**Background**
Small and medium furniture shops weld tubular steel chair frames by hand. They want a complete six-axis arc welding robot cell with two turnover positioners, ordered from a catalogue, so that one operator loads one table while the robot welds at the other. It is a middle-priced product: cost matters, but a cell that drifts or stops costs the buyer more.

**Goals**
- Carry 8 kg at the wrist, its centre up to 80 mm beyond the tool face.
- Reach at least 1,250 mm from the waist axis to the wrist centre.
- Turn waist, shoulder and elbow at 130°/s, and the wrist's roll, bend and twist at 270, 170 and 455°/s.
- Return to a point within ±0.1 mm at the wire tip.
- Two tables of at least 900 x 500 mm, each for two chair frames, with tops 700 to 900 mm above the floor.
- Each table carries 2,000 N of fixtures and work, centred up to 200 mm above its top, and turns right over at 75°/s.
- Weld at 350 A, 35% duty. No welding current may pass through gears or bearings.

**Constraints**
- 200 cells a year.
- Floor area 3.2 x 2.7 m, with the arm at rest and the tables turning. Mass at most 1,100 kg. The cell may be anchored.
- Chair frames are of 20 mm tube. Side frames stand 328 mm high to the arm rail's axis.
- It takes 15 kg wire spools to ISO 544, S 300, and a robot torch with a 25 mm clamping diameter.
- Control cabinet, welding source and fence are supplied separately.
- All robot and table axes must hold still when power fails.
- Spatter, grinding dust, 0 to 40 °C.
- The maker is a general machinery works with fabrication, machining, painting and assembly. It buys from foundries, forges, moulders, gear cutters, sheet-metal shops and drive and electrical suppliers.

# The design

**Two tables, one arm**

Loading and welding must overlap, so there are two stations. A turntable that swaps two tables is one way. With 500 mm of turning room round each table's axis and 300 mm of drive at each end, it sweeps a radius of √(750² + 1,000²) = 1,250 mm, and needs a further drive that carries both loaded tables. The robot's waist turns anyway, so I fix the tables on either side of it, 940 mm from its plane. A loaded fixture sweeps about 500 mm round the table's axis. The cell is then 2 x (940 + 500) = 2,880 mm wide.

A table held at one end would load its drive with about 3.2 kN x 0.55 m = 1.8 kN m of bending. A tailstock removes most of that. Between the two supports, two 40 x 80 x 4 rails sag 0.15 mm under 2,000 N at mid-span (FL³/48EI, L = 990 mm), without counting the plate.

**How high the shoulder must stand**

The tables are 1,030 x 560 mm, with tops at 802 mm. The chair's feet rest 4 mm above that, so the arm rail's axis is at 1,134 mm. With the torch upright on top of the 20 mm rail, the wrist centre is 527 mm above the nozzle's end, at 1,134 + 10 + 527 = 1,671 mm.

The arm has a 130 mm shoulder offset, 580 mm from shoulder to elbow, and √(195² + 662²) = 690 mm from elbow to wrist. That gives 1,400 mm of reach. With the robot on the floor, the shoulder would be at 500 mm and the upright torch would reach only 130 + √(1,270² − 1,171²) = 622 mm out. A 600 mm pedestal lifts the shoulder to 1,100 mm and gives 1,264 mm. The farthest leg top is 1,200 mm away.

**Six axes and what drives them**

Every axis has a servo with a spring-applied brake and an absolute encoder.

- Waist: 1.5 kW through 78/21 spur teeth and a hollow 32.54 to 1 cycloidal reducer. The reducer's 490 N m is the limit.
- Shoulder: the same motor, 7.16 N m x 121 x 0.8 = 693 N m, on a 600 N m cycloidal reducer. I estimate 535 N m at full stretch with 8 kg.
- Elbow: 750 W, 2.39 x 121 x 0.8 = 231 N m, against an estimated 188 N m.
- Roll: 400 W, 80 to 1 by belt and strain wave unit, 68 N m.
- Bend: 100 W, 100 to 1, 21 N m. The payload asks for 8 x 9.81 x 0.202 = 15.9 N m, and the wrist itself about 2.4 N m.
- Twist: 100 W, 50 to 1 by gearhead, belt and bevel pair, 12 N m.

The main motors turn at 2,620 rpm for 130°/s, which is over their rated 2,000 but under their limit of 3,000. The twist drive crosses the bend axis, so the controller must compensate. With both at full speed its motor turns at (2.5 x 455 + 170) x 20 / 6 = 4,360 rpm, of 5,000.

The tables use the shoulder's motor and reducer. The load asks for 2,000 N x 0.232 m = 464 N m of their 600. Four motors of one type in each cell also ease buying and spares.

**Keeping weight off the shoulder**

Base, gear case and turret do not hang on the shoulder, so they are ductile iron. Lower arm, elbow, forearm and wrist are A356 aluminium. All are sand cast: at 200 a year, patterns suit hollow shapes that would take many welded pieces. The castings have 1.2° of draft and 3 mm of stock on most machined faces.

The wire feeder sits behind the elbow, close to the torch. The full spool with its carrier weighs about 20 kg. Beside the feeder it would add 20 x 9.81 x 0.46 = 90 N m at full stretch and take the shoulder over its rating, so it stays on the turret and a 2 m conduit leads the wire up.

**A cable through the wrist, a beam on one side**

A torch cable outside the wrist would catch on the fixtures. It therefore runs through the hollow roll drive, under the forearm and through the tool flange's 40 mm bore. To follow the bend axis it bows sideways to about 92 mm. A forked forearm's second cheek would stand in that bow, so one beam carries the wrist and both its belts under a single cover.

**Fifteen leads through the waist**

The sum of the leads' squared diameters is 812 mm², and the bundle is 1.2 x √812 = 34 mm thick. In the 49 mm bore it fills 49% of the area; I allow 50%. The leads run about 600 mm between clamps, so 170° of waist turn twists them by 283° a metre, against 360° allowed for torsion cable. No tie may be put between those clamps.

**Where the welding current goes home**

Current returns from the table through the tail ledge, its faceplate and the tail shaft to a copper graphite brush. Laminate liners, glass-epoxy bushes and laminate dowels insulate the head ledge; a liner and bushes insulate the tail bearing from its wall. The load is 350 x √0.35 = 207 A rms, or 26 A/cm² on the 32 x 25 mm brush. The welding supply cable is 50 mm².

**Steelwork and fixtures**

Pedestal, frames and tables are sawn S235 tube and cut plate, welded; the table tops are screwed on. Faces that seat drives or tables are machined after welding, because welding pulls them. The covers of the tables' drives and the feeder box are cut and bent sheet. Shafts, cable tubes and spacers are turned. Waist gears are hobbed from bar that is already quenched and tempered, so no later heat bends the teeth.

Fixtures hold the 20 mm tubes in 90° vees, and a chair's cross stay on a flat riser, under bought toggle clamps. Vees, arms and rests are flat profiles, screwed on, so a buyer can change them for another chair.

**Order of assembly and service**

The waist reducer and motor go on the gear case, then the turret goes over them, and this group is lowered into the base. On the pedestal follow lower arm, elbow, forearm and wrist, then torch, feeder, spool and harness. Each table is dowelled between its stocks before the tail shaft is locked in its bearing, so the bearing is not strained lengthwise.

Waist, shoulder and elbow have buffers on steel pins. A crash bends a pin, which is then renewed. Grease ports open at each cycloidal reducer, and two cells keep the arm's encoder counts while either one is changed.

**Check against the brief**

- Payload 8 kg: to be tested. The bend drive needs 18.3 of 21 N m; the shoulder's 535 of 600 and the elbow's 188 of 230 N m are estimates.
- Reach: met, 1,400 mm.
- Speeds: met within the motors' limits. Besides those above, the elbow's motor turns at 2,620 rpm, the roll's at 3,600 and the bend's at 2,830, each of 5,000; acceleration is to be tested.
- Repeatability ±0.1 mm: to be tested. Play in the waist's spur gears alone gives 0.03 mm at full reach; the twist's gearhead and bevel pair give 0.06 mm at the wire tip.
- Tables: met, 1,030 x 560 mm at 802 mm, two frames each.
- Table load and turning: met, 464 of 600 N m. At 75°/s the motor turns at 1,513 rpm.
- Welding current: no gear or bearing lies in its path; heating at 350 A is to be tested.
- Floor area: met, 2.88 x 2.36 m, conduit loop included.
- Mass: about 1,000 kg by estimate, to be weighed.
- Spool and torch: met. A 50 mm spindle takes the spool's 50.5 mm bore, its cover is 320 mm across for 300, and the torch clamp is bored 25 mm.
- Holding without power: all eight axes have a brake; holding under full load is to be tested.
- Dust, spatter and temperature: sealed and covered, to be tested.
- Price: not costed.

Some weak spots remain. With the elbow more than 130° up, the harness would lean on the lower arm at a radius of about 42 mm, three diameters of the welding cable. A worn sheath could make the arm live or start a fire, so the controller stops the elbow at 130° up, which costs some room above and behind the shoulder. The elbow's buffer on that side stands beyond 165°, so only the controller keeps the harness off the arm, and the sheaths must still be watched for wear. This stays open: before release, that buffer's pin must move about 35° round the elbow's axis, and the lug on the lower arm, which also carries the elbow's other pin, must be extended to hold it, to stop the elbow just beyond 130°. The waist bore has no room for another 5 mm lead. The roll belt can be changed only after the wrist leads and the torch cable are drawn out. Roll, bend and twist have no hard stops; what an overrun would do to the leads and the torch cable has yet to be worked out, and stops added if it harms them. The tool flange is not an ISO 9409 pattern, so other tools need an adaptor. It is sold as an extra: a turned aluminium disc, 72 mm across and 12 mm thick, with the four M6 threads of ISO 9409-1-50-4-M6 set 22.5° from the flange's M4 screws. Its 12 mm and 0.1 kg come off the payload's 80 mm and 8 kg. The model carries the torch, so it doesn't show this adaptor.

design.py (build123d, millimetres) builds the pieces and their assembly, and ends with product, the parts list, where each made piece names the folder of its shop programs. Its other words: bodies: what moves as one, the first standing still; joins: how the copies of a body hold; joints: a tree, each at 0 in the pose drawn; couples: gears, screws, belts and cables; cables: drawn only; order: each copy with the way it comes from, and how far; show: about six seconds of the product at work; stands: false if it is held, hung or bolted down; mounted: what a wall, door or bench holds; carries: the load of its use; yearly: how many are made in a year; spec: the ratings, loads, sizes and flows of such a product; drives: what moves each axis; tools: tool points with their payload. Part 1 of 6:

FILE: design.py
"""Six-axis arc welding robot on a pedestal, between two turnover positioners."""

import math
from bisect import bisect
from contextlib import contextmanager
from functools import cache
from itertools import accumulate, cycle
from typing import NamedTuple

from build123d import *


# ---------------------------------------------------------------- the cell
STATION_Y = 940  # each station from the robot's plane
PEDESTAL_X, PEDESTAL_H = -340, 600
WAIST_X = -268

# ---------------------------------------------------------------- the arm's axes
TURRET_Z = 282  # base face to the turret's foot
SHOULDER_X, SHOULDER_Z = 130, 218  # J2 from the middle of the turret's foot
ARM_L = 580  # J2 to J3
ELBOW_Z = 195  # J3 to the forearm's axis
FOREARM_L = 662  # J3 to the wrist centre
FLANGE_Z = -122  # wrist centre to the tool face
DRAFT = 1.2
STOCK = 3  # on cast faces that are machined
GASKET_T = 1  # NBR, under the covers of belts, motors and connectors

# ---------------------------------------------------------------- fasteners
PITCH = {3: 0.5, 4: 0.7, 5: 0.8, 6: 1, 8: 1.25, 10: 1.5, 12: 1.75, 16: 2}
FINE_PITCH = 1.5  # of sockets, fittings and turned threads
CLEAR = {3: 3.4, 4: 4.5, 5: 5.5, 6: 6.6, 8: 9, 10: 11, 12: 13.5, 16: 18}
HEAD = {3: 5.5, 4: 7, 5: 8.5, 6: 10, 8: 13, 10: 16, 12: 18, 16: 24}
WASHER = {4: (4.3, 9, 0.8), 5: (5.3, 10, 1), 6: (6.4, 12, 1.6), 8: (8.4, 16, 1.6), 10: (10.5, 20, 2), 12: (13, 24, 2.5), 16: (17, 30, 3)}  # ISO 7089: bore, outside, thickness
KEYWAY = {3: (1.2, 1.4), 4: (1.5, 1.8), 5: (2, 2.3), 6: (2.5, 2.8)}  # DIN 6885, by the key's width: how far the key stands out of the shaft, and the hub's keyway
RADIAL_GLAND, FACE_GLAND = (3.4, 2.6), (4.2, 1.55)  # for O-rings of 2 mm cord, squeezed 15 and 22%: diameter over the ring's bore, depth
# Every screw on the arm and on the tables goes in with medium threadlocker, every plug with thread sealant; neither is drawn
# The screws of the reducers' cases and outputs are of class 12.9, all others of 8.8


# ---------------------------------------------------------------- bought drives, all
class Motor(NamedTuple):
    """An AC servo with brake and absolute encoder, on an IEC 60072 style square flange."""
    frame: float
    pilot: float
    pilot_h: float
    pcd: float
    screw: int
    flange: float
    stator: float  # lengths behind the flange face
    brake: float
    encoder: float
    shaft: float
    shaft_l: float
    key: float
    gearhead: float = 0


class Cycloid(NamedTuple):
    """A two-stage cycloidal reducer with its own pair of angular-contact bearings; z = 0 is the case's seat."""
    flange: float
    flange_t: float
    body: float
    depth: float
    pcd: float
    holes: int
    screw: int
    face: float  # the output's face
    output: float
    out_pcd: float
    out_holes: int
    out_screw: int
    dowel: int
    bore: float


class Wave(NamedTuple):
    """A hollow strain wave unit with its own crossed roller bearing; z = 0 is the flange's seat."""
    flange: float
    flange_t: float
    body: float
    depth: float
    pcd: float
    holes: int
    screw: int
    face: float
    output: float
    out_pcd: float
    out_holes: int
    out_screw: int
    dowel: int
    bore: float
    shaft: float
    end: float  # the input's end
    end_d: float
    end_pcd: float
    end_screw: int


MAIN_MOTOR = Motor(130, 110, 4, 145, 8, 12, 105, 38, 32, 22, 38, 6)  # 1.5 kW, 7.16 N m
ELBOW_MOTOR = Motor(80, 70, 3, 90, 6, 8, 80, 32, 28, 19, 35, 6)  # 750 W, 2.39 N m
ROLL_MOTOR = Motor(60, 50, 3, 70, 5, 7, 68, 30, 22, 14, 33, 5)  # 400 W, 1.27 N m
BEND_MOTOR = Motor(40, 30, 2.5, 46, 4, 5, 56, 30, 20, 8, 27, 3)  # 100 W, 0.32 N m
TWIST_MOTOR = Motor(42, 35, 5.5, 50, 3, 5, 94, 30, 20, 13, 26, 5, 38)  # 100 W with a 10 to 1 gearhead of 3 arcmin, whose shaft bears 700 N; its belt pulls 280 at most
WAIST_RV = Cycloid(222, 20, 182, 12, 204, 8, 8, 66, 160, 122, 8, 10, 10, 57)  # hollow, size 50, 490 N m
MAIN_RV = Cycloid(190, 24, 160, 40, 175, 12, 8, 36, 136, 100, 6, 12, 12, 38)  # size 60, 600 N m
ELBOW_RV = Cycloid(145, 20, 122, 32, 134, 12, 6, 35, 104, 76, 6, 10, 10, 33)  # size 25, 245 N m
ROLL_WAVE = Wave(175, 14, 140, 40, 158, 12, 6, 30, 118, 88, 12, 6, 6, 46, 55, -50, 64, 55, 4)  # size 40, 137 N m
BEND_WAVE = Wave(95, 8, 74, 25.5, 84, 12, 3, 19, 62, 46, 8, 4, 4, 21, 26, -33.5, 38, 31, 3)  # size 20, 25 N m
RV_RATIO, WAIST_RV_RATIO, WAVE_RATIO = 121, 32.54, 50
GEAR_M, GEAR_TEETH, PINION_TEETH = 2, 78, 21  # the waist's spur stage
BEVEL_M, BEVEL_TEETH, BEVEL_PINION_TEETH, BEVEL_FACE = 2, 40, 16, 9  # J6
BACKLASH, BEVEL_BACKLASH = 0.03, 0.02  # off each tooth of the waist's gears, and of J6's lapped pair
BELT_PITCH, BELT_W = 5, 9  # 5GT, the profile for positioning
ROLL_BELT, BEND_BELT, TWIST_BELT = (30, 48, 92), (18, 36, 134), (18, 36, 167)  # teeth: motor pulley, joint pulley, belt

# ---------------------------------------------------------------- base, from the middle of its foot
FOOT, FOOT_HOLES, FOOT_T = 340, 300, 20  # four holes of 18 on a 300 square
BASE_R, BASE_H, BASE_WALL = 160, 260, 6.5
BOX_X, BOX_Y, BOX_H = -356, 113, 250  # the connector box
DECK_Z, DECK_T = 155, 16  # the waist reducer's seat
WAIST_STOP_R, SHOULDER_STOP_R, ELBOW_STOP_R = 123, 112, 112
# A stop is a buffer on a tough pin, which bends in a crash and is then renewed: pin, its seat's depth, buffer, its height
STOPS = {"Stop": (16, 32, 20, 22), "Long stop": (20, 36, 32, 34)}
OUTPUT_RING, WAIST_RING = 42, 102  # the O-rings on the reducers' output faces
WAIST_TUBE_D, WAIST_BORE = 52, 49  # the fixed cable tube in the waist reducer, and the clear way through it and its guards

# ---------------------------------------------------------------- turret and gear case, from the middle of the turret's foot
CASE_Z = DECK_Z + WAIST_RV.face - TURRET_Z  # the gear case's seat on the reducer
CASE_T, CASE_R = 18, 152
PINION_X = -GEAR_M * (GEAR_TEETH + PINION_TEETH) / 2
GEAR_Z, GEAR_W = -39, 16
TURRET_BOLT_R = 133
TUB_Y, CHEEK_Y, WING_Y = 106, 124, 138  # half widths
SLOPE, SLOPE_FOOT, LID_L, LID_T = 23, (-246, 142), 250, 8  # the turret's sloping lid
HOUSING_R, HOUSING_NEAR, HOUSING_FAR = 106, -109, 10  # the shoulder's round housing
SHOULDER_MOTOR_Y = -48
HARNESS_HOLE, HARNESS_HOLE_D = (-42, 70), 60
SPOOL = (-278, 260)  # x, z of its axis
SPOOL_PAD_Y = 136

# ---------------------------------------------------------------- lower arm, from J2
ARM_MID = -178  # its parting
ARM_FOOT_Y, ARM_HEAD_Y = HOUSING_NEAR - MAIN_RV.face, -137  # faces on the two outputs
FOOT_FLOOR_Y, HEAD_FLOOR_Y = -171, -160  # floors of the two recesses
FOOT_RECESS, HEAD_RECESS = 176, 138
ARM_WALL = 6
ARM_ROWS = [  # height, back, front, outer side, inner side, fullness
    (-106, -106, 106, -204, -149, 6), (20, -109, 101, -212, -149, 6), (80, -118, 80, -226, -149, 6), (130, -124, 54, -226, -148, 6),
    (190, -130, 32, -215, -146, 6), (300, -133, 19, -212, -144, 6), (400, -127, 25, -212, -143, 6), (450, -121, 33, -214, -142, 6),
    (500, -112, 50, -222, -141, 6), (545, -98, 71, -214, -141, 6), (ARM_L + 85, -85, 85, -196, -141, 6)]

# ---------------------------------------------------------------- elbow housing, from J3
ELBOW_FACE_Y = ARM_HEAD_Y + ELBOW_RV.face
ELBOW_MOTOR_Y = -50
ELBOW_BACK, ELBOW_FRONT, BARREL_R = 36, 230, 95
ELBOW_NEAR, WEB_FAR, ELBOW_FAR = -90, -52, 24
ROLL_SEAT_X = 203
POD_X, POD_Y = (128, 170), 174  # the J4 belt's pod
ELBOW_COVER_Y, ELBOW_COVER_H = -96, 38

# ---------------------------------------------------------------- forearm, from its axis above J3
ADAPTOR_X, FOREARM_X, FOREARM_R, FOREARM_PCD = ROLL_SEAT_X + ROLL_WAVE.face, 268, 90, 156
BEAM_IN, BEAM_OUT, FOREARM_COVER_H = -62, -112, 23
ROOM_FAR, LEDGE_YS = 56, (-84, -101)  # the wrist motors' room and the seats of their plates
NOSE_R = 60

# ---------------------------------------------------------------- wrist, from its centre
WRIST_R, WRIST_FOOT, WRIST_SIDE = 49, -76, 52
WRIST_TOP = -4  # the deck: the torch cable enters the hollow flange on the bend axis
WRIST_RIM_R, WRIST_PCD, WRIST_BORE = 55, 98, 86
CAP_Z, CAP_TOP = -112, -44
BEND_SEAT_Y = -WRIST_SIDE - BEND_WAVE.face
TOOL_BORE, TOOL_PILOT, TOOL_PCD = 40, 44, 52


# ================================================================ shapes and features that many pieces share
X, Y, Z = Vector(1, 0, 0), Vector(0, 1, 0), Vector(0, 0, 1)
UP = (Align.CENTER, Align.CENTER, Align.MIN)
SIDES = (-1, 1)


def polar(r, angle):
    return r * math.cos(math.radians(angle)), r * math.sin(math.radians(angle))


def plane(origin, way):
    """The plane at origin that looks along way; its x is the product's x where it can be, else y."""
    way = Vector(way).normalized()
    return Plane(origin, x_dir=Y if abs(way.X) > 0.99 else X - way * way.X, z_dir=way)


def ring(centre, way, pcd, count, start=0):
    """Points on a bolt circle."""
    return [plane(centre, way).from_local_coords(polar(pcd / 2, start + 360 * k / count)) for k in range(count)]


def grid(centre, way, us, vs):
    return [plane(centre, way).from_local_coords((u, v)) for u in us for v in vs]


def moved(spots, by):
    return [Vector(spot) + by for spot in spots]


def contour(circles, inset=0.0):
    """The outline that runs anticlockwise round circles (u, v, r), as a belt does; a negative r is a hollow bend."""
    circles = [(u, v, r - inset) for u, v, r in circles]
    ways = [math.atan2(b[1] - a[1], b[0] - a[0]) - math.asin((b[2] - a[2]) / math.dist(a[:2], b[:2])) for a, b in zip(circles, circles[1:] + circles[:1])]
    touch = lambda c, way: (c[0] + c[2] * math.sin(way), c[1] - c[2] * math.cos(way))
    edges = []
    for k, c in enumerate(circles):
        turn = (ways[k] - ways[k - 1]) % math.tau - math.tau * (c[2] < 0)
        if c[2]:
            edges.append(Edge.make_three_point_arc(touch(c, ways[k - 1]), touch(c, ways[k - 1] + turn / 2), touch(c, ways[k])))
        edges.append(Edge.make_line(touch(c, ways[k]), touch(circles[(k + 1) % len(circles)], ways[k])))
    return Wire(edges)


def corners(u0, u1, v0, v1, r):
    """The circles of a rounded rectangle."""
    return [(u0 + r, v0 + r, r), (u1 - r, v0 + r, r), (u1 - r, v1 - r, r), (u0 + r, v1 - r, r)]


def slab(circles, low, high, parting=None, edge=(0, 0), inset=0.0, on=Plane.XZ):
    """A contour, or one circle, from low to high along on's normal (y, for Plane.XZ), drafted away from its parting and rounded at its two ends."""
    sign = -1 if on == Plane.XZ else 1
    levels = [low, high] if parting is None or not low < parting < high else [low, parting, high]
    wires = []
    for level in levels:
        less = inset + (0 if parting is None else abs(level - parting) * math.tan(math.radians(DRAFT)))
        wire = contour(circles, less) if len(circles) > 1 else Wire.make_circle(circles[0][2] - less).moved(Pos(*circles[0][:2]))
        wires.append(wire.moved(on.offset(sign * level).location))
    solid = Solid.make_loft(wires, ruled=True)
    for radius, end in zip(edge, (0, -1)):
        if radius:
            solid = solid.fillet(radius, solid.faces().sort_by(Axis(on.origin, on.z_dir * sign))[end].edges())
    return solid


def spun(profile, on=Plane.XY):
    """A closed profile of (r, z) or (r, z, corner radius), revolved about on's normal."""
    face = Face(Wire.make_polygon([(p[0], 0, p[1]) for p in profile]))
    for p in profile:
        if len(p) > 2:
            face = face.fillet_2d(p[2], [face.vertices().sort_by_distance((p[0], 0, p[1]))[0]])
    return Solid.revolve(face, 360, Axis.Z).moved(on.location)


def brick(x0, x1, y0, y1, z0, z1, r=1):
    return slab(corners(x0, x1, y0, y1, r), z0, z1, on=Plane.XY)


def rod(d, a, b, end_d=None):
    """A round bar, or a taper, from a to b."""
    on, length = Plane(a, z_dir=Vector(b) - Vector(a)), math.dist(a, b)
    return Solid.make_cone(d / 2, end_d / 2, length, on) if end_d else Solid.make_cylinder(d / 2, length, on)


def section(x, y0, y1, z0, z1, n, mid, slope):
    """The outline across X at x: y0 to y1 wide at height mid, z0 to z1 high; n is 2 for an ellipse, 6 nearly square. Both halves lean in from mid by slope."""
    y, half, edges = (y0 + y1) / 2, (y1 - y0) / 2, []
    for high in (z1 - mid, z0 - mid):
        lean = min(slope * abs(high), 0.6 * half)
        turns = [k * math.pi / 400 for k in range(401)]
        rise = [abs(math.sin(t)) ** (2 / n) if 0 < k < 400 else 0 for k, t in enumerate(turns)]
        fine = [Vector(x, y + (half - lean * r) * math.copysign(abs(math.cos(t)) ** (2 / n), math.cos(t)), mid + high * r) for t, r in zip(turns, rise)]
        run = [0, *accumulate((b - a).length for a, b in zip(fine, fine[1:]))]
        spots = [(bisect(run, s := run[-1] * k / 16) - 1, s) for k in range(1, 16)]
        points = [fine[0], *(fine[i] + (fine[i + 1] - fine[i]) * ((s - run[i]) / (run[i + 1] - run[i])) for i, s in spots), fine[-1]]
        ways = [Vector(0, -lean, way * high).normalized() * (run[-1] / 16) for way in (1, -1)]
        edges.append(Edge.make_spline(points, ways, parameters=list(range(17)), scale=False))
    return Wire(edges)


def barrel(row, depth):
    """Rows that close the end row over depth, as a barrel about the section's z."""
    x, y0, y1, z0, z1, n, mid = row
    y, rows = (y0 + y1) / 2, []
    for f in (0.12, 0.2, 0.3, 0.4, 0.5, 0.6, 0.7, 0.8, 0.87, 0.93, 0.97, 0.99, 1):
        high = 1 - (1 - f) ** 4 * 1.3
        rows.append((x + depth * (1 - math.sqrt(1 - f * f)), y + (y0 - y) * f, y + (y1 - y) * f, mid + (z0 - mid) * high, mid + (z1 - mid) * high, n, mid))
    return rows


def even(rows):
    """Rows at even steps, on curves that pass through the given ones and never overshoot them."""
    steps = [math.hypot(b[0] - a[0], max(abs(v - u) for u, v in zip(a[1:5], b[1:5]))) for a, b in zip(rows, rows[1:])]
    rates = [[(v - u) / h for u, v in zip(a, b)] for a, b, h in zip(rows, rows[1:], steps)]
    slopes = [rates[0], *([2 * p * q / (p + q) if p * q > 0 else 0 for p, q in zip(a, b)] for a, b in zip(rates, rates[1:])), rates[-1]]
    out, count = [], min(max(round(sum(steps) / 15), 12), 44)
    for i in range(count):
        s, k = i * sum(steps) / (count - 1), 0
        while k < len(steps) - 1 and s > steps[k]:
            s, k = s - steps[k], k + 1
        t, h = s / steps[k], steps[k]
        out.append([(1 + 2 * t) * (1 - t) ** 2 * a + t * (1 - t) ** 2 * h * p + t * t * (3 - 2 * t) * b + t * t * (t - 1) * h * q for a, b, p, q in zip(rows[k], rows[k + 1], slopes[k], slopes[k + 1])])
    return out


def flowing(rows, mid, on, ends=None):
    """A smooth solid along on's x through rows (x, y0, y1, z0, z1, n), parted at z = mid; ends: the radii of two barrel ends."""
    rows = [(*row, mid) for row in rows]
    if ends:
        rows = barrel(rows[0], ends[0]) + rows[1:-1] + barrel(rows[-1], -ends[1])[::-1]
    rows = even(rows)
    near = [(rows[max(k - 1, 0)], rows[min(k + 1, len(rows) - 1)]) for k in range(len(rows))]
    steep = [min(math.hypot(1, max(abs(b[1] - a[1]), abs(b[2] - a[2])) / (b[0] - a[0])), 4) for a, b in near]
    return Solid.make_loft([section(*row, math.tan(math.radians(1.5 * DRAFT)) * s).moved(on.location) for row, s in zip(rows, steep)])


class Cut(NamedTuple):
    """A machined feature at each of spots; way points out of the metal."""
    kind: str
    way: Vector
    spots: list
    size: object
    depth: float
    through: bool = False
    pitch: float = 0  # of a thread that is not coarse


def cut_of(kind):
    return lambda way, spots, size, depth, through=False: Cut(kind, Vector(way), [Vector(s) for s in (spots if isinstance(spots, list) else [spots])], size, depth, through)


faced = cut_of("face")  # an open flat of size (u, v); depth is the metal that may stand over it
bored = cut_of("bore")  # a round pocket, counterbore or spot face
seat = cut_of("seat")  # an H7 bore with a lead-in
pocket = cut_of("pocket")  # size (u, v, corner radius)
keyseat = cut_of("keyseat")  # size (width, length), with round ends
drilled = cut_of("drill")
reamed = cut_of("ream")
tapped = cut_of("tap")  # ISO metric coarse; a blind one is drilled three pitches deeper
ring_seat = cut_of("gland")  # a bore that squeezes an O-ring, with a flat lead-in
countersunk = cut_of("sink")  # a clearance hole under a 90 degree sink for ISO 10642 M5
LEAD_IN, SINK = 0.5, 2.85
RING_LEAD, RING_LEAD_ANGLE = 1, 20  # ISO 3601-2: the mouth is wider than the free ring
EDGE_BREAK = 0.5  # round both faces of the plates that are too large to tumble


def cutter(cut):
    """What a feature takes away, under the plane z = 0, or over it for a face."""
    if cut.kind == "face":
        return Solid.make_box(*cut.size, cut.depth).moved(Pos(-cut.size[0] / 2, -cut.size[1] / 2))
    if cut.kind == "pocket":
        u, v, r = cut.size
        return slab(corners(-u / 2, u / 2, -v / 2, v / 2, r), -cut.depth, 0, on=Plane.XY)
    if cut.kind == "keyseat":
        u, v = cut.size
        return slab([(0, side * (v - u) / 2, u / 2) for side in SIDES], -cut.depth, 0, on=Plane.XY)
    r, floor = cut.size / 2, -cut.depth
    bevel = {"seat": LEAD_IN, "sink": SINK}.get(cut.kind)
    mouth = [(r + bevel, 0), (r, -bevel)] if bevel else [(r, 0)]
    if cut.kind == "gland":
        mouth = [(r + RING_LEAD * math.tan(math.radians(RING_LEAD_ANGLE)), 0), (r, -RING_LEAD)]
    if cut.kind == "tap" and not cut.through:
        core, end = r - PITCH[cut.size] / 2, floor - 3 * PITCH[cut.size]
        return spun([(0, 0), *mouth, (r, floor), (core, floor), (core, end), (0, end)])
    return spun([(0, 0), *mouth, (r, floor), (0, floor)])


def machine(cuts):
    """Takes the features off the part that is being built, in the order given."""
    for cut in cuts.values():
        tool = cutter(cut)
        add([tool.moved(plane(spot, cut.way).location) for spot in cut.spots], mode=Mode.SUBTRACT, clean=False)


def bolt_holes(way, spots, screw, thickness):
    return drilled(way, spots, CLEAR[screw], thickness, True)


def counterbores(way, spots, screw, depth):
    return bored(way, spots, HEAD[screw] + 2, depth)


def ring_gland(way, spots, bore, gland):
    """The step for an O-ring of that bore, which the other piece closes."""
    return (ring_seat if gland == RADIAL_GLAND else bored)(way, spots, bore + gland[0], gland[1])


def stop_seats(way, spots, stop):
    return reamed(way, spots, *STOPS[stop][:2])


DOWEL_ROOM = 0.4


def dowel_holes(way, spots, d, pressed=False):
    """For ISO 2338 dowels and diamond pins twice as long as thick, half in each piece."""
    return reamed(way, spots, d, d + DOWEL_ROOM * (not pressed))


def output_pin(unit, centre, way):
    """Between two screws of a reducer's output, which looks along way. Its pilot centres the link, and one diamond pin sets the angle."""
    return ring(centre, way, unit.out_pcd, 1, 180 / unit.out_holes)


def zero_mark(way, spot):
    """Each axis has one on either side of its joint; the two lie in line at its zero, where the encoder is set."""
    return drilled(way, Vector(spot) + way, 4, 2.5)


def belt_centres(teeth):
    """The distance between the pulleys that a belt of that many teeth asks for."""
    r1, r2 = (n * BELT_PITCH / math.tau for n in teeth[:2])
    centres = teeth[2] * BELT_PITCH / 2
    for _ in range(20):
        a = math.asin((r1 - r2) / centres)
        centres = (teeth[2] * BELT_PITCH - r1 * (math.pi + 2 * a) - r2 * (math.pi - 2 * a)) / (2 * math.cos(a))
    return centres


# Where a casting's bosses, webs and walls run into each other, the small foundry blends are left out
# ================================================================ base: ductile iron, parted under its foot
PANEL = Vector(-272, BOX_Y - 4, 125)  # middle of the battery panel's seat
PLATE = Vector(BOX_X, 0, BOX_H / 2)  # middle of the connector plate's seat
PLATE_WINDOW, PANEL_WINDOW = corners(-86, 86, -95, 95, 12), corners(-48, 48, -58, 58, 12)
STOP_BOSS_Z = DECK_Z + 35
FOOT_BOLTS = grid((0, 0, 0), -Z, *[(-FOOT_HOLES / 2, FOOT_HOLES / 2)] * 2)
TRUNK_CLAMP, TRUNK_HOLE, TRUNK_PILLAR = Vector(-200, 0, BASE_WALL), 32, 40  # on the box's floor, it keeps the harness's twist and weight off the connectors
FOOT_DOWELS = [Vector(128, 128 * side) for side in SIDES]
WELL_DRAINS = ring((0, 0, DECK_Z + 4), Z, 240, 4, 45)
# The waist's old grease leaves under the reducer: by a sump inside the O-ring, and a tube to a capped socket low on the connector plate
GREASE_SUMP, GREASE_DRAIN = (Vector(*polar(r, -67.5), z) for r, z in ((35.5, DECK_Z - FACE_GLAND[1]), (45, DECK_Z - DECK_T)))
SPOT_FACE_D, SIDE_SPOT, SIDE_THREAD = 13, 2, 8  # under the heads of the M6 screws in cast walls
SIDE_SCREWS = [Vector(x, -110, 176) for x in (-345, -255)]
BASE_SPOTS = {"spot faces": bored(-Y, moved(SIDE_SCREWS, -Y * SIDE_SPOT), SPOT_FACE_D, SIDE_SPOT)}
BASE_HOLES = {
    "drains": drilled(Z, WELL_DRAINS, 6.6, 9, True),
    "plate screws": tapped(-X, grid(PLATE, -X, (-94, 94), (-103, 0, 103)), 5, 8.5),
    "panel screws": tapped(Y, grid(PANEL, Y, (-55, 55), (-65, 65)), 5, 8.5),
    "side screws": tapped(-Y, SIDE_SCREWS, 6, 10),
}
BASE_CUTS = {
    "foot": faced(-Z, (-95, 0, 0), (560, 360), 10),
    "deck underside": bored(-Z, (0, 0, DECK_Z - DECK_T - STOCK), 150, STOCK),
    "tube hole": bored(-Z, (0, 0, DECK_Z - DECK_T), WAIST_TUBE_D + 0.2, DECK_T + 4, True),
    "tube O-ring": ring_gland(-Z, (0, 0, DECK_Z - DECK_T), WAIST_TUBE_D, RADIAL_GLAND),
    "tube screws": tapped(-Z, ring((0, 0, DECK_Z - DECK_T), -Z, 66, 3), 5, 8.5),
    "grease drain": tapped(-Z, GREASE_DRAIN, 10, DECK_T, True),
    "foot bolts": bolt_holes(-Z, FOOT_BOLTS, 16, FOOT_T),
    "foot dowels": dowel_holes(-Z, FOOT_DOWELS, 12),
    "clamp pillar": tapped(-Z, (TRUNK_CLAMP.X, -TRUNK_HOLE, 0), 6, BASE_WALL, True),
    "reducer seat": seat(Z, (0, 0, DECK_Z + 4), WAIST_RV.output + 0.04, 4),
    "output O-ring": ring_gland(Z, (0, 0, DECK_Z), WAIST_RING, FACE_GLAND),
    "grease sump": bored(Z, GREASE_SUMP, 26, 4),
    "reducer screws": bolt_holes(Z, ring((0, 0, DECK_Z), Z, WAIST_RV.out_pcd, WAIST_RV.out_holes), WAIST_RV.out_screw, DECK_T),
    "reducer pin": dowel_holes(Z, output_pin(WAIST_RV, (0, 0, DECK_Z), -Z), WAIST_RV.dowel),
    "stop seat": stop_seats(Z, (-WAIST_STOP_R, 0, STOP_BOSS_Z), "Stop"),
}
BASE_MARKS = {"waist": zero_mark(Y, (0, 154.6, BASE_H - 10))}


@cache
def base_skin():
    pad = (FOOT - FOOT_HOLES) / 2
    with BuildPart() as skin:
        add(slab([(0, 0, BASE_R)], -STOCK, BASE_H, -STOCK, (0, 3), on=Plane.XY))
        add(slab(corners(-196, -60, -131, 131, 24), -STOCK, BASE_H - 4, -STOCK, (0, 12), on=Plane.XY))
        add(slab(corners(BOX_X - 9, -150, -BOX_Y - 2, BOX_Y + 2, 16), -STOCK, BOX_H, -STOCK, (0, 6), on=Plane.XY))
        add([slab([(bolt.X, bolt.Y, pad), (bolt.X * 0.7, bolt.Y * 0.7, 42)], -STOCK, FOOT_T, -STOCK, (0, 3), on=Plane.XY) for bolt in FOOT_BOLTS])
        add(slab([(0, 0, BASE_R - 12)], DECK_Z + 4, BASE_H + 1, BASE_H + 1, (5, 0), on=Plane.XY), mode=Mode.SUBTRACT)  # the well in which the reducer turns
        add(slab([(-WAIST_STOP_R, 0, 20), (-140, 22, 10), (-140, -22, 10)], DECK_Z, STOP_BOSS_Z, DECK_Z, on=Plane.XY))
    return skin.part


@cache
def base_room():
    with BuildPart() as room:
        add(slab([(0, 0, BASE_R - BASE_WALL)], -STOCK, DECK_Z - 5, -STOCK, (0, 6), on=Plane.XY))
        add(slab([(0, 0, 88)], DECK_Z - DECK_T - STOCK, DECK_Z, on=Plane.XY), mode=Mode.SUBTRACT)
        with BuildPart():
            add(slab(corners(BOX_X + 12, -100, BASE_WALL - BOX_Y - 2, BOX_Y - 15, 10), BASE_WALL, BOX_H - BASE_WALL, -STOCK, (4, 4), on=Plane.XY))
            add(slab(corners(-196, -60, -131, 131, 24), BASE_WALL + 1, BASE_H - 4 - BASE_WALL, -STOCK, (4, 6), BASE_WALL, Plane.XY))
            add(slab([(0, 0, BASE_R - 3)], DECK_Z - 14, BASE_H, on=Plane.XY), mode=Mode.SUBTRACT)
        add(rod(22, SIDE_SCREWS[1], SIDE_SCREWS[1] + Y * SIDE_THREAD, 14), mode=Mode.SUBTRACT)  # a boss for the thread
        add(slab(corners(-120, 120, -130, 130, 4), 0, 14, on=plane(PLATE, -X)))  # the flats and windows for connector plate and battery panel
        add(slab(PLATE_WINDOW, -20, 1, on=plane(PLATE, -X)))
        add(slab(corners(-66, 66, -76, 130, 6), 0, 10, on=plane(PANEL, Y)))
        add(slab(PANEL_WINDOW, -20, 1, on=plane(PANEL, Y)))
        add(slab([(0, 0, 22)], DECK_Z - 30, DECK_Z + 8, on=Plane.XY))
    return room.part


@cache
def make_base():
    with BuildPart() as base:
        add(base_skin())
        add(base_room(), mode=Mode.SUBTRACT)
        machine(BASE_SPOTS | BASE_HOLES | BASE_CUTS | BASE_MARKS)
    return base.part


# ================================================================ gear case: the turret's floor, which carries the waist motor
TURRET_BOLTS = [Vector(*polar(TURRET_BOLT_R, side * angle), 0) for side in SIDES for angle in (18, 54, 90, 126)]
TURRET_DOWELS = [Vector(*polar(TURRET_BOLT_R, side * 72), 0) for side in SIDES]
GEAR_ROOF = GEAR_Z + GEAR_W + 2
CASE_PORTS = grid((0, 0, -5), Z, (-42,), (-68, 68))  # fill and vent, under the turret's lid; the drain is in the base
CASE_HOLES = {"grease ports": tapped(Z, CASE_PORTS, 10, -5 - GEAR_ROOF, True), "knock-out holes": drilled(Z, TURRET_DOWELS, 6, CASE_T, True)}
CASE_CUTS = {
    "reducer face": faced(-Z, (0, 0, CASE_Z), (290, 260), 6),
    "reducer seat": seat(-Z, (0, 0, CASE_Z), WAIST_RV.body + 0.04, WAIST_RV.depth + 1),
    "reducer O-ring": ring_gland(-Z, (0, 0, CASE_Z), WAIST_RV.body, RADIAL_GLAND),
    "gear room": bored(-Z, (0, 0, CASE_Z + WAIST_RV.depth + 1), 176, GEAR_ROOF - CASE_Z - WAIST_RV.depth - 1),
    "bearing seat": seat(-Z, (0, 0, GEAR_ROOF), 78.03, 10),  # a sliding fit, closed with retaining compound: only the inner ring is pressed
    "bearing relief": bored(-Z, (0, 0, GEAR_ROOF + 10), 73, 1),
    "reducer screws": tapped(-Z, ring((0, 0, CASE_Z), -Z, WAIST_RV.pcd, WAIST_RV.holes, 22.5), WAIST_RV.screw, 18),
    "stop seat": stop_seats(-Z, (WAIST_STOP_R, 0, CASE_Z), "Stop"),
    "top": faced(Z, (-15, 0, 0), (350, 320), 6),
    "dowels": seat(Z, TURRET_DOWELS, 8, 12),
    "motor seat": seat(Z, (PINION_X, 0, 0), MAIN_MOTOR.pilot + 0.04, 5),
    "motor O-ring": ring_gland(Z, (PINION_X, 0, 0), MAIN_MOTOR.pilot, RADIAL_GLAND),
    "pinion room": bored(Z, (PINION_X, 0, -5), 52, 37),
    "seal seat": seat(Z, (0, 0, 0), 65, 7),
    "tube hole": bored(Z, (0, 0, -7), 56, 3, True),
    "motor screws": tapped(Z, ring((PINION_X, 0, 0), Z, MAIN_MOTOR.pcd, 4, 45), MAIN_MOTOR.screw, 13),
    "turret bolts": bolt_holes(Z, TURRET_BOLTS, 10, CASE_T),
}
CASE_MARKS = {"waist": zero_mark(Y, (0, CASE_R - 0.2, -CASE_T / 2))}


@cache
def gear_case_skin():
    with BuildPart() as skin:
        add(slab([(0, 0, CASE_R), (-160, 62, 22), (-160, -62, 22)], -CASE_T, STOCK, -CASE_T, on=Plane.XY))
        for boss in ([(0, 0, 114)], [(PINION_X, 0, 34)], [(WAIST_STOP_R, 0, 21), (100, 0, 24)]):
            add(slab(boss, CASE_Z - STOCK, -CASE_T, -CASE_T, on=Plane.XY))
        add(slab([(0, 0, 86.4)], CASE_Z - STOCK, GEAR_ROOF - STOCK, CASE_Z - STOCK, (0, 1.5), on=Plane.XY), mode=Mode.SUBTRACT)
        add([slab([(port.X, port.Y, 9)], port.Z, 5, 5, (2, 0), on=Plane.XY) for port in CASE_PORTS], mode=Mode.SUBTRACT)
    return skin.part


@cache
def make_gear_case():
    with BuildPart() as case:
        add(gear_case_skin())
        machine(CASE_CUTS | CASE_HOLES | CASE_MARKS)
    return case.part


# ================================================================ turret: ductile iron, parted on the arm's plane
SHOULDER = Vector(SHOULDER_X, 0, SHOULDER_Z)
ALONG_LID, LID_WAY = (Vector(polar(1, SLOPE + a)[0], 0, polar(1, SLOPE + a)[1]) for a in (0, 90))
LID = Vector(SLOPE_FOOT[0], 0, SLOPE_FOOT[1]) + ALONG_LID * (LID_L / 2)  # middle of the lid's seat
LID_WINDOW = corners(-104, 104, -78, 78, 14)
SHOULDER_STOP_AT = 73  # the arm's stop, from level
SHOULDER_STOPS = [Vector(SHOULDER_X + u, HOUSING_NEAR, SHOULDER_Z + v) for u, v in (polar(SHOULDER_STOP_R, SHOULDER_STOP_AT + a) for a in (-137, 102))]
DOME_PCD, VENT_R = 194, 73
SPOOL_BOLTS = [Vector(x, SPOOL_PAD_Y, z) for x, z in ((-194, 122), (-156, 122), (-156, 80))]
WING_SOCKET = Vector(-180, -WING_Y + 2, 82)
CHEEK_SCREW, CHEEK_SPOT = Vector(8, -CHEEK_Y, 116), 1
TURRET_CLIP = Plane((9, -34, 178), x_dir=Z, z_dir=-X)  # the trunk's upper clamp, high on the tub's front wall, where the waist's twist ends
TURRET_CLIP_SCREW = TURRET_CLIP.from_local_coords((TRUNK_HOLE, 0))


def under_lid(along, down, r):
    centre = LID + ALONG_LID * along - LID_WAY * (down + r)
    return centre.X, centre.Z, r


TUB = [(-178, 7, 12), (10, 7, 12), under_lid(LID_L / 2 + 22, -STOCK - 2, 12), under_lid(-LID_L / 2 + 10, -STOCK - 2, 12), (-226, 60, 20)]
WING = [(-212, 68, 46), (-112, 34, 12), (-112, 136, 12), (-246, 130, 12)]
CHEEK = [(-112, 36, 12), (18, 36, 12), (-10, 106, 40), (-112, 134, 12)]
PYLON = [(10, 8, 12), (100, 8, 12), (166, 84, 30), (SHOULDER_X, SHOULDER_Z, HOUSING_R), (16, 234, 15)]
TURRET_HOLES = {
    "clamp holes": tapped(-Y, grid((-122, -WING_Y, 82), -Y, (0,), (-30, 0, 30)), 5, 9, True),
    "lid screws": tapped(LID_WAY, grid(LID, LID_WAY, (-100, 0, 100), (-88, 88)), 5, 10, True),
    "trunk clamp": tapped(-X, TURRET_CLIP_SCREW, 6, 14),
}
TURRET_CUTS = {
    "foot": faced(-Z, (-20, 0, 0), (380, 340), 14),
    "foot bolts": tapped(-Z, TURRET_BOLTS, 10, 16),
    "dowels": reamed(-Z, TURRET_DOWELS, 8, 12.4),
    "reducer face": bored(-Y, SHOULDER + Y * (HOUSING_NEAR - 5), 262, 5),
    "reducer seat": seat(-Y, SHOULDER + Y * HOUSING_NEAR, MAIN_RV.body + 0.04, MAIN_RV.depth + 1),
    "reducer O-ring": ring_gland(-Y, SHOULDER + Y * HOUSING_NEAR, MAIN_RV.body, RADIAL_GLAND),
    "seal seat": seat(-Y, SHOULDER + Y * (HOUSING_NEAR + MAIN_RV.depth + 1), 52, 7),
    "reducer screws": tapped(-Y, ring(SHOULDER + Y * HOUSING_NEAR, -Y, MAIN_RV.pcd, MAIN_RV.holes, 15), MAIN_RV.screw, 19),
    "stop seats": stop_seats(-Y, SHOULDER_STOPS, "Long stop"),
    "socket face": pocket(-Y, WING_SOCKET - Y * 3, (34, 80, 7), 3),
    "socket hole": drilled(-Y, WING_SOCKET, 14, 7, True),
    "socket screws": tapped(-Y, grid(WING_SOCKET, -Y, (0,), (-29, 29)), 4, 7, True),
    "spot face": bored(-Y, CHEEK_SCREW, SPOT_FACE_D, CHEEK_SPOT),
    "cheek screw": tapped(-Y, CHEEK_SCREW + Y * CHEEK_SPOT, 6, 7 - CHEEK_SPOT, True),
    "dome face": bored(Y, SHOULDER + Y * (HOUSING_FAR + 5), 2 * HOUSING_R + 2, 5),
    "motor face": bored(Y, SHOULDER + Y * (SHOULDER_MOTOR_Y + 6), 170, 6),
    "motor seat": seat(Y, SHOULDER + Y * SHOULDER_MOTOR_Y, MAIN_MOTOR.pilot + 0.04, 5),
    "shaft hole": bored(Y, SHOULDER + Y * (SHOULDER_MOTOR_Y - 5), 42, 8, True),
    "motor screws": tapped(Y, ring(SHOULDER + Y * SHOULDER_MOTOR_Y, Y, MAIN_MOTOR.pcd, 4, 45), MAIN_MOTOR.screw, 13),
    "grease vent": tapped(Y, SHOULDER + (0, SHOULDER_MOTOR_Y, VENT_R), 8, SHOULDER_MOTOR_Y - HOUSING_NEAR - MAIN_RV.depth - 1, True),
    "dome screws": tapped(Y, ring(SHOULDER + Y * HOUSING_FAR, Y, DOME_PCD, 4), 5, 12),
    "spool pad": pocket(Y, (-175, SPOOL_PAD_Y + 3, 90), (200, 150, 11), 3),
    "spool bolts": tapped(Y, SPOOL_BOLTS, 8, SPOOL_PAD_Y - CHEEK_Y, True),
}
TURRET_MARKS = {"shoulder": zero_mark(X, SHOULDER + (HOUSING_R - 2.1, HOUSING_NEAR + 8, 0))}


@cache
def turret_skin():
    with BuildPart() as skin:
        add(spun([(0, -12), (CASE_R - 2, -12), (CASE_R - 2, 22, 4), (134, 30, 8), (134, 100, 24), (0, 116)]))
        add(slab(corners(-300, 300, -6, 200, 10), -160, 160, 0), mode=Mode.INTERSECT)
        add(slab(TUB, -TUB_Y, TUB_Y, 0, (5, 5)))
        add(slab(CHEEK, -CHEEK_Y, CHEEK_Y, 0, (8, 8)))
        add(slab(WING, -WING_Y, WING_Y, 0, (6, 6)))
        add(slab(PYLON, HOUSING_NEAR - STOCK, HOUSING_FAR + STOCK, 0))
    return skin.part


@cache
def turret_room():
    """The tub, its ways out at the foot, the lid and the side, and the passage to the shoulder motor."""
    with BuildPart() as room:
        add(spun([(0, -12), (121, -12), (121, 30), (127, 38), (127, 94, 17), (0, 109)]))
        add(slab([(-172, 14, 6), (8, 14, 6), under_lid(LID_L / 2 + 18, 10, 6), under_lid(-LID_L / 2 + 16, 10, 6), (-226, 61, 12)], 7 - TUB_Y, TUB_Y - 7, None, (4, 4)))
        add(slab(corners(-172, -60, -72, 72, 12), -12, 40, on=Plane.XY))
        add(slab(corners(-124, -70, -85, -50, 8), -12, 20, on=Plane.XY))  # the waist motor's cable outlet passes here as the turret is lowered
        add(slab([(-211, 68, 37), (-114, 37, 6), (-114, 133, 6), (-243, 127, 6)], 9 - WING_Y, CHEEK_Y, None, (4, 4)))
        add(slab([(-120, 39, 6), (14, 39, 6), (-11, 105, 32), (-120, 131, 6)], 7 - CHEEK_Y, CHEEK_Y - 7, None, (4, 4)))
        add(slab([(0, 24, 8), (104, 24, 8), (164, 82, 22), (SHOULDER_X, SHOULDER_Z, -HOUSING_R + 4), (0, 190, 8)], HOUSING_NEAR + 21, HOUSING_FAR - 6, None, (4, 4)))
        add([slab([(stop.X, stop.Z, 18)], HOUSING_NEAR - 6, HOUSING_NEAR + 46, None, (0, 4)) for stop in SHOULDER_STOPS], mode=Mode.SUBTRACT)
        add(rod(24, TURRET_CLIP_SCREW, TURRET_CLIP_SCREW + X * 6, 32), mode=Mode.SUBTRACT)  # a boss that holds the trunk off the wall
        add(slab(LID_WINDOW, -20, 1, on=plane(LID, LID_WAY)))
        add(slab(corners(-LID_L / 2, LID_L / 2 + 3, -TUB_Y - 4, TUB_Y + 4, 2), 0, 8, on=plane(LID, LID_WAY)))
        add(slab([(*HARNESS_HOLE, HARNESS_HOLE_D / 2)], -145, -100))
        add(slab(corners(SHOULDER_X - 16, SHOULDER_X + 16, 95, 145, 8), -36, -4, None, (4, 4)))
        add(slab([(SHOULDER_X, SHOULDER_Z, 88)], SHOULDER_MOTOR_Y + STOCK, HOUSING_FAR + 6))
        add(slab([(SHOULDER_X, SHOULDER_Z, 17)], HOUSING_NEAR, 0))
        add(slab([(SHOULDER_X, SHOULDER_Z, MAIN_RV.body / 2 - STOCK)], HOUSING_NEAR - 6, HOUSING_NEAR + MAIN_RV.depth - 2))
    return room.part


@cache
def make_turret():
    with BuildPart() as turret:
        add(turret_skin())
        add(turret_room(), mode=Mode.SUBTRACT)
        machine(TURRET_HOLES | TURRET_CUTS | TURRET_MARKS)
    return turret.part


# ================================================================ lower arm: A356, hollow, with a recess at each end for the harness
UPRIGHT = Plane((0, 0, 0), x_dir=Z, z_dir=Y)
ARM_STOP = Vector(polar(SHOULDER_STOP_R, SHOULDER_STOP_AT)[0], ARM_FOOT_Y, polar(SHOULDER_STOP_R, SHOULDER_STOP_AT)[1])
# The elbow's two stops stand on a lug on the arm's inner side, and meet the lower and the rear edge of the elbow's web
ELBOW_STOPS_AT, STOP_LUG_Y = (-97.5, -117), -98
STOP_LUG = ((-146, 36), (STOP_LUG_Y + STOCK, 22))  # its root and its tip: y, radius round the pins
ELBOW_STOPS = [Vector(u, STOP_LUG_Y, ARM_L + v) for u, v in (polar(ELBOW_STOP_R, angle) for angle in ELBOW_STOPS_AT)]
STOP_LUG_MID = sum(ELBOW_STOPS, Vector()) / 2
FOOT_SCREWS = ring((0, FOOT_FLOOR_Y, 0), -Y, MAIN_RV.out_pcd, MAIN_RV.out_holes)
HEAD_SCREWS = ring((0, HEAD_FLOOR_Y, ARM_L), -Y, ELBOW_RV.out_pcd, ELBOW_RV.out_holes)
ARM_PORTS = [Vector(0, FOOT_FLOOR_Y, 0), Vector(0, HEAD_FLOOR_Y, ARM_L)]
GREASE_ROOM = 7  # in each pad, under its filling port
FOOT_SINK, HEAD_SINK = 14.5, 12  # each screw with its washer
CLIP_HOLE = 26  # a cable clamp's screw, from the bundle's middle
CLIPS = [Plane(at, x_dir=way, z_dir=-Y) for at, way in (((18, FOOT_FLOOR_Y, 62), (-3, 0, -1)), ((-10, HEAD_FLOOR_Y, ARM_L - 52), (1, 0, 0)))]  # where the harness is held
ARM_CUTS = {
    "head face": bored(Y, (0, ARM_HEAD_Y + 3 + 2 * STOCK, ARM_L), 142, 2 * STOCK),
    "head seat": seat(Y, (0, ARM_HEAD_Y + 3, ARM_L), ELBOW_RV.output + 0.04, 3),
    "head O-ring": ring_gland(Y, (0, ARM_HEAD_Y, ARM_L), OUTPUT_RING, FACE_GLAND),
    "foot face": bored(Y, (0, ARM_FOOT_Y + 3 + STOCK, 0), 174, STOCK),
    "foot seat": seat(Y, (0, ARM_FOOT_Y + 3, 0), MAIN_RV.output + 0.04, 3),
    "foot O-ring": ring_gland(Y, (0, ARM_FOOT_Y, 0), OUTPUT_RING, FACE_GLAND),
    "stop face": bored(Y, ARM_STOP + Y * STOCK, 42, STOCK),
    "lug face": pocket(Y, STOP_LUG_MID + Y * 2 * STOCK, (92, 66, 12), 2 * STOCK),
    "foot counterbores": bored(-Y, FOOT_SCREWS, WASHER[MAIN_RV.out_screw][1] + 2, FOOT_SINK),
    "head counterbores": bored(-Y, HEAD_SCREWS, WASHER[ELBOW_RV.out_screw][1] + 2, HEAD_SINK),
}
ARM_PORT_HOLES = {"grease ports": tapped(-Y, ARM_PORTS, 10, ARM_FOOT_Y - FOOT_FLOOR_Y - GREASE_ROOM, True)}
ARM_HOLES = {
    "foot screws": bolt_holes(-Y, moved(FOOT_SCREWS, Y * FOOT_SINK), MAIN_RV.out_screw, ARM_FOOT_Y - FOOT_FLOOR_Y - FOOT_SINK),
    "head screws": bolt_holes(-Y, moved(HEAD_SCREWS, Y * HEAD_SINK), ELBOW_RV.out_screw, ARM_HEAD_Y - HEAD_FLOOR_Y - HEAD_SINK),
    "clamp screws": tapped(-Y, [clip.from_local_coords((CLIP_HOLE, 0)) for clip in CLIPS], 6, 14),
    "foot pin": dowel_holes(Y, output_pin(MAIN_RV, (0, ARM_FOOT_Y, 0), -Y), MAIN_RV.dowel),
    "head pin": dowel_holes(Y, output_pin(ELBOW_RV, (0, ARM_HEAD_Y, ARM_L), -Y), ELBOW_RV.dowel),
    "stop seat": stop_seats(Y, ARM_STOP, "Long stop"),
    "elbow stop seats": stop_seats(Y, ELBOW_STOPS, "Long stop"),
    "shoulder mark": zero_mark(X, (105.5, ARM_MID + 10, 0)),
    "elbow mark": zero_mark(Z, (0, ARM_MID + 10, ARM_L + 83.5)),
}

@cache
def lower_arm_skin():
    with BuildPart() as skin:
        add(flowing(ARM_ROWS, ARM_MID, UPRIGHT, (106, 85)))
        add(slab([(0, 0, 86)], ARM_MID + 4, ARM_FOOT_Y + 3 + STOCK, ARM_MID))
        add(slab([(0, ARM_L, 70)], ARM_MID + 4, ARM_HEAD_Y + 3 + STOCK, ARM_MID))
        add(slab([(ARM_STOP.X, ARM_STOP.Z, 20)], ARM_MID + 4, ARM_FOOT_Y + STOCK, ARM_MID))
        add(Solid.make_loft([contour([(stop.X, stop.Z, r) for stop in ELBOW_STOPS]).moved(Plane.XZ.offset(-y).location) for y, r in STOP_LUG], ruled=True))
        add([slab([(0, z, 15)], y - GREASE_ROOM, y + 8, y + 8, (3, 0)) for y, z in ((ARM_FOOT_Y, 0), (ARM_HEAD_Y, ARM_L))], mode=Mode.SUBTRACT)
    return skin.part


@cache
def lower_arm_room():
    rows = [(z, back + ARM_WALL + 1, front - ARM_WALL - 2, outer + ARM_WALL, inner - ARM_WALL, 5) for z, back, front, outer, inner, _ in ARM_ROWS[4:-3]]
    rows = [(55, -58, 34, -212, -174, 4), (120, -100, 28, -218, -175, 4), *rows, (500, -88, 30, -213, -160, 4), (535, -46, 30, -207, -163, 4)]
    with BuildPart() as room:
        add(flowing(rows, ARM_MID - 6, UPRIGHT))
        add(slab([(ARM_STOP.X, ARM_STOP.Z, 17)], ARM_MID - 12, ARM_FOOT_Y, None, (4, 0)), mode=Mode.SUBTRACT)
        add(slab([(0, 0, FOOT_RECESS / 2)], -232, FOOT_FLOOR_Y, -232, (0, 5)))
        add(slab([(0, ARM_L, HEAD_RECESS / 2)], -232, HEAD_FLOOR_Y, -232, (0, 5)))
    return room.part


@cache
def make_lower_arm():
    with BuildPart() as arm:
        add(lower_arm_skin())
        add(lower_arm_room(), mode=Mode.SUBTRACT)
        machine(ARM_PORT_HOLES | ARM_CUTS | ARM_HOLES)
    return arm.part


# ================================================================ elbow housing: A356, parted on the arm's plane
ROLL_AXIS = Vector(0, 0, ELBOW_Z)
ROLL_MOTOR_AT = Vector(POD_X[0], belt_centres(ROLL_BELT), ELBOW_Z)
WEB = [(0, 0, 79), (190, 108, 14), (190, 224, 14), (48, 224, 14), (22, 100, -21)]
TRUNK = [(128, 66, 14), (188, 114, 14), (188, 222, 14), (53, 222, 14), (60, 84, 14)]
ELBOW_COVER = [(73, 216, 10), (88, 186, -18), (138, 197, 20), (172, 197, 20), (209, 219, 14), (205, 254, 18), (186, 273, 16), (120, 271, 18), (91, 289, -10), (73, 275, 10)]
ELBOW_COVER_SCREWS = [Vector(x, ELBOW_COVER_Y, z) for x, z in ((73, 216), (73, 275), (209, 252), (172, 186))]
TRAY_SCREWS = grid((ELBOW_BACK, 0, 138), -X, (-22, 22), (0,))
ELBOW_GLAND, GLAND_D, TORCH_HOLE_D = Vector(104, ELBOW_FAR, 86), 30, 34
ELBOW_VENT = Vector(116, 78, 250)  # on a flat boss beside the pod
ELBOW_DRAINS = [Vector(104, ELBOW_NEAR, 30), ELBOW_VENT]
ELBOW_HOLES = {
    "tooling hole": drilled(-Y, ELBOW_DRAINS[0], 5.5, WEB_FAR - ELBOW_NEAR, True),
    "vent": drilled(Y, ELBOW_VENT, 5.5, 22, True),
    "tray screws": tapped(-X, TRAY_SCREWS, 8, 14, True),
}
ELBOW_CUTS = {
    "reducer face": bored(-Y, (0, ELBOW_FACE_Y - 5, 0), 164, 5),
    "reducer seat": seat(-Y, (0, ELBOW_FACE_Y, 0), ELBOW_RV.body + 0.04, ELBOW_RV.depth + 1),
    "reducer O-ring": ring_gland(-Y, (0, ELBOW_FACE_Y, 0), ELBOW_RV.body, RADIAL_GLAND),
    "seal seat": seat(-Y, (0, ELBOW_FACE_Y + ELBOW_RV.depth + 1, 0), 47, 7),
    "reducer screws": tapped(-Y, ring((0, ELBOW_FACE_Y, 0), -Y, ELBOW_RV.pcd, ELBOW_RV.holes, 15), ELBOW_RV.screw, 17),
    "cover face": faced(-Y, (143, ELBOW_COVER_Y, 234), (175, 130), 6),
    "cover screws": tapped(-Y, ELBOW_COVER_SCREWS, 4, 10),
    "motor face": bored(Y, (0, ELBOW_MOTOR_Y + STOCK, 0), 122, STOCK),
    "motor seat": seat(Y, (0, ELBOW_MOTOR_Y, 0), ELBOW_MOTOR.pilot + 0.04, 4),
    "shaft hole": bored(Y, (0, ELBOW_MOTOR_Y - 4, 0), 36, 8, True),
    "motor screws": tapped(Y, ring((0, ELBOW_MOTOR_Y, 0), Y, ELBOW_MOTOR.pcd, 4, 45), ELBOW_MOTOR.screw, 13.5),
    "grease vent": tapped(Y, (0, ELBOW_MOTOR_Y, 50), 8, ELBOW_MOTOR_Y - ELBOW_FACE_Y - ELBOW_RV.depth - 1, True),
    "pod face": faced(Y, (sum(POD_X) / 2, POD_Y, ELBOW_Z), (60, 130), 6),
    "pod screws": tapped(Y, grid((sum(POD_X) / 2, POD_Y, ELBOW_Z), Y, (0,), (-46, 46)), 4, 10),
    "front": faced(X, (ELBOW_FRONT, 0, ELBOW_Z), (210, 210), 8),
    "flange recess": bored(X, ROLL_AXIS + X * ELBOW_FRONT, ROLL_WAVE.flange + 1, ELBOW_FRONT - ROLL_SEAT_X),
    "roll seat": seat(X, ROLL_AXIS + X * ROLL_SEAT_X, ROLL_WAVE.body + 0.04, 26, True),
    "roll screws": tapped(X, ring(ROLL_AXIS + X * ROLL_SEAT_X, X, ROLL_WAVE.pcd, ROLL_WAVE.holes, 15), ROLL_WAVE.screw, 14),
    "plate face": pocket(-X, (POD_X[0] - 6, 145, ELBOW_Z), (96, 130, 11), 6),
    "pulley hole": bored(-X, ROLL_MOTOR_AT, 58, 8, True),
    "plate screws": tapped(-X, grid(ROLL_MOTOR_AT, -X, (-8, 22), (-45, 45)), 5, 11.5),
}
ELBOW_MARKS = {"elbow": zero_mark(Z, (0, ELBOW_FACE_Y + 6, 76)), "roll": zero_mark(Y, (ELBOW_FRONT - 8, BARREL_R, ELBOW_Z))}


@cache
def elbow_skin():
    with BuildPart() as skin:
        add(spun([(0, ELBOW_BACK), (80, ELBOW_BACK, 4), (BARREL_R - 5, 110, 200), (BARREL_R, 190, 100), (BARREL_R, ELBOW_FRONT + STOCK), (0, ELBOW_FRONT + STOCK)], plane(ROLL_AXIS, X)))
        add(slab(WEB, ELBOW_NEAR, WEB_FAR, 0, (8, 4), -1))
        add(slab(corners(54, 110, 128, 156, 4), ELBOW_NEAR - 3, ELBOW_NEAR + 2, ELBOW_NEAR + 2, (1.5, 0)))  # the pad for the rating plate
        add(slab([(0, 0, 59)], WEB_FAR - 4, ELBOW_MOTOR_Y + STOCK, 0))
        add(slab(TRUNK, WEB_FAR - 6, ELBOW_FAR, 0, (0, 8)))
        add(slab([(0, 0, 78)], ELBOW_FACE_Y - STOCK, ELBOW_NEAR + 12, 0))
        add(slab(ELBOW_COVER, ELBOW_COVER_Y - STOCK, 0, 0, inset=-2))
        add(slab(corners(POD_X[0] - 6, POD_X[1] + 4, ELBOW_Z - 60, ELBOW_Z + 60, 10), 0, POD_Y + STOCK, 0))
        add(slab([(ELBOW_VENT.X, ELBOW_VENT.Z, 8), (POD_X[0] + 4, ELBOW_Z + 50, 8)], 50, ELBOW_VENT.Y, 0))
    return skin.part


@cache
def elbow_room():
    with BuildPart() as room:
        add(spun([(0, ELBOW_BACK - 6), (TORCH_HOLE_D / 2, ELBOW_BACK - 6), (TORCH_HOLE_D / 2, ELBOW_BACK + 14), (74, ELBOW_BACK + 14, 5), (BARREL_R - 13, 112), (BARREL_R - 10, ROLL_SEAT_X - 26, 5), (67, ROLL_SEAT_X - 26), (67, ROLL_SEAT_X + STOCK), (85, ROLL_SEAT_X + STOCK), (85, ELBOW_FRONT + 8), (0, ELBOW_FRONT + 8)], plane(ROLL_AXIS, X)))
        add(slab([(126, 66, 6), (166, 99, 6), (166, 160, 7), (60, 160, 7), (62, 84, 8)], ELBOW_NEAR + 8, ELBOW_FAR - 7, None, (3, 3)))
        add(slab(corners(104, 172, 212, 262, 12), -110, -40))
        add(slab(corners(POD_X[0] + 8, POD_X[1] - 7, ELBOW_Z - 39, ELBOW_Z + 39, 5), 40, POD_Y + 6))
        add(slab([(ELBOW_GLAND.X, ELBOW_GLAND.Z, GLAND_D / 2)], 0, ELBOW_FAR + 6))
        add(slab([(0, 0, 15)], ELBOW_FACE_Y, ELBOW_MOTOR_Y + 6))
        add(slab([(0, 0, ELBOW_RV.body / 2 - STOCK)], ELBOW_FACE_Y - 6, ELBOW_FACE_Y + ELBOW_RV.depth - 2))
    return room.part


@cache
def make_elbow():
    with BuildPart() as elbow:
        add(elbow_skin())
        add(elbow_room(), mode=Mode.SUBTRACT)
        machine(ELBOW_HOLES | ELBOW_CUTS | ELBOW_MARKS)
    return elbow.part


# ================================================================ forearm: A356; one side beam carries both belts and the wrist
NOSE = Vector(FOREARM_L, 0, 0)
BEAM = [(284, 39, 21), (178, -1580, -1600), (595, -61, -25), (FOREARM_L, 0, NOSE_R), (632, 83, -25), (338, -444, 560), (296, 82, 33)]
MOTOR_ROOM = [(291, 42, 20), (426, 30, 24), (420, 76, 28), (352, 30, 82), (300, 82, 29)]
NECK_ROWS = [(280, -54, 54, -54, 54, 2.2), (310, -47, 50, -50, 55, 2.2), (370, -34, 50, -44, 60, 2.2), (440, -24, 48, -32, 68, 2.2), (512, -15, 40, -8, 72, 2.2)]  # x, foot, top, far side, near side, fullness
ALONG = Plane((0, 0, 0), x_dir=X, z_dir=-Y)
RIBS = ((346, -30), (404, -24), (463, -19))  # x, foot
BELT_LEANS = {BEND_BELT: 167, TWIST_BELT: 169}  # from the nose to each motor
BEND_MOTOR_AT, TWIST_MOTOR_AT = (NOSE + Vector(polar(belt_centres(belt), lean)[0], y, polar(belt_centres(belt), lean)[1]) for (belt, lean), y in zip(BELT_LEANS.items(), LEDGE_YS))
LEDGE_REACH = 30
LEDGE_SCREWS = [at + Z * (LEDGE_REACH * side) for at in (BEND_MOTOR_AT, TWIST_MOTOR_AT) for side in SIDES]
COVER_RIM = contour(BEAM, 7).moved(Plane.XZ.offset(-BEAM_OUT).location)
COVER_SCREWS = [COVER_RIM.closest_points((x, BEAM_OUT, z))[0] for x, z in ((277, 100), (362, 108), (515, 83), (700, 38), (700, -38), (520, -7), (362, 18), (274, 29))]
FOREARM_BOLTS = ring((FOREARM_X, 0, 0), -X, FOREARM_PCD, 6)
FOREARM_FLANGE_T, FLANGE_FACE_R = 16, FOREARM_R + 2
CHANNEL_WALL = 6  # round the belts' channel, and behind the flange's machined face
LEAD_HOLE, LEAD_HOLE_D = plane((341, 0, 14), (20, 0, 23)), 26  # from the torch cable's tunnel to the motors' room
FOREARM_HOLDS = [Vector(570, BEAM_IN, 22), Vector(480, BEAM_IN, 76), Vector(310, ROOM_FAR, 46), Vector(310, ROOM_FAR, 88)]
FOREARM_HOLES = {
    "tooling holes": tapped(Y, FOREARM_HOLDS, 6, 7, True),  # plugged
    "key ports": tapped(X, [Vector(449, s.Y, s.Z) for s in FOREARM_BOLTS if s.Z > 1], 10, 9, True),  # to the two bolts in the motors' room
}
FOREARM_CUTS = {
    "cover face": faced(-Y, (492, BEAM_OUT, 28), (480, 190), 6),
    "ledges": bored(-Y, moved(LEDGE_SCREWS, -Y * STOCK), 18, STOCK),
    "plate screws": tapped(-Y, LEDGE_SCREWS, 4, 11.5),
    "cover screws": tapped(-Y, COVER_SCREWS, 4, 10),
    "flange recess": bored(Y, NOSE + Y * BEAM_IN, BEND_WAVE.flange + 1, BEAM_IN - BEND_SEAT_Y),
    "bend seat": seat(Y, NOSE + Y * BEND_SEAT_Y, BEND_WAVE.body + 0.04, 16, True),
    "bend screws": tapped(Y, ring(NOSE + Y * BEND_SEAT_Y, Y, BEND_WAVE.pcd, BEND_WAVE.holes), BEND_WAVE.screw, 9),
    "flange": bored(-X, (FOREARM_X - 8, 0, 0), 2 * FLANGE_FACE_R, 8),
    "pilot": seat(-X, (FOREARM_X, 0, 0), 70.04, 5),
    "flange bolts": bolt_holes(-X, FOREARM_BOLTS, 8, FOREARM_FLANGE_T),
    "flange dowel": dowel_holes(-X, (FOREARM_X, 0, -FOREARM_PCD / 2), 6),
}
FOREARM_MARKS = {"bend": zero_mark(X, NOSE + (NOSE_R + 1, BEAM_IN - 6, 0))}


@cache
def forearm_skin():
    with BuildPart() as skin:
        add(slab([(0, 0, FOREARM_R)], FOREARM_X - STOCK, FOREARM_X + FOREARM_FLANGE_T, on=Plane.YZ))
        add(slab(BEAM, BEAM_OUT - STOCK, BEAM_IN, 0, inset=-2.4))
        add(slab(MOTOR_ROOM, BEAM_IN - 4, ROOM_FAR, 0, (0, 14)))
        add(flowing(NECK_ROWS, 0, ALONG))
        for x, foot in RIBS:
            root, tip = (contour([(x, low + r, r), (x, 24, r)]).moved(Plane.XZ.offset(-y).location) for y, low, r in ((-20, foot + 4, 9), (-98, foot + 14, 6)))
            add(Solid.make_loft([root, tip], ruled=True))
    return skin.part
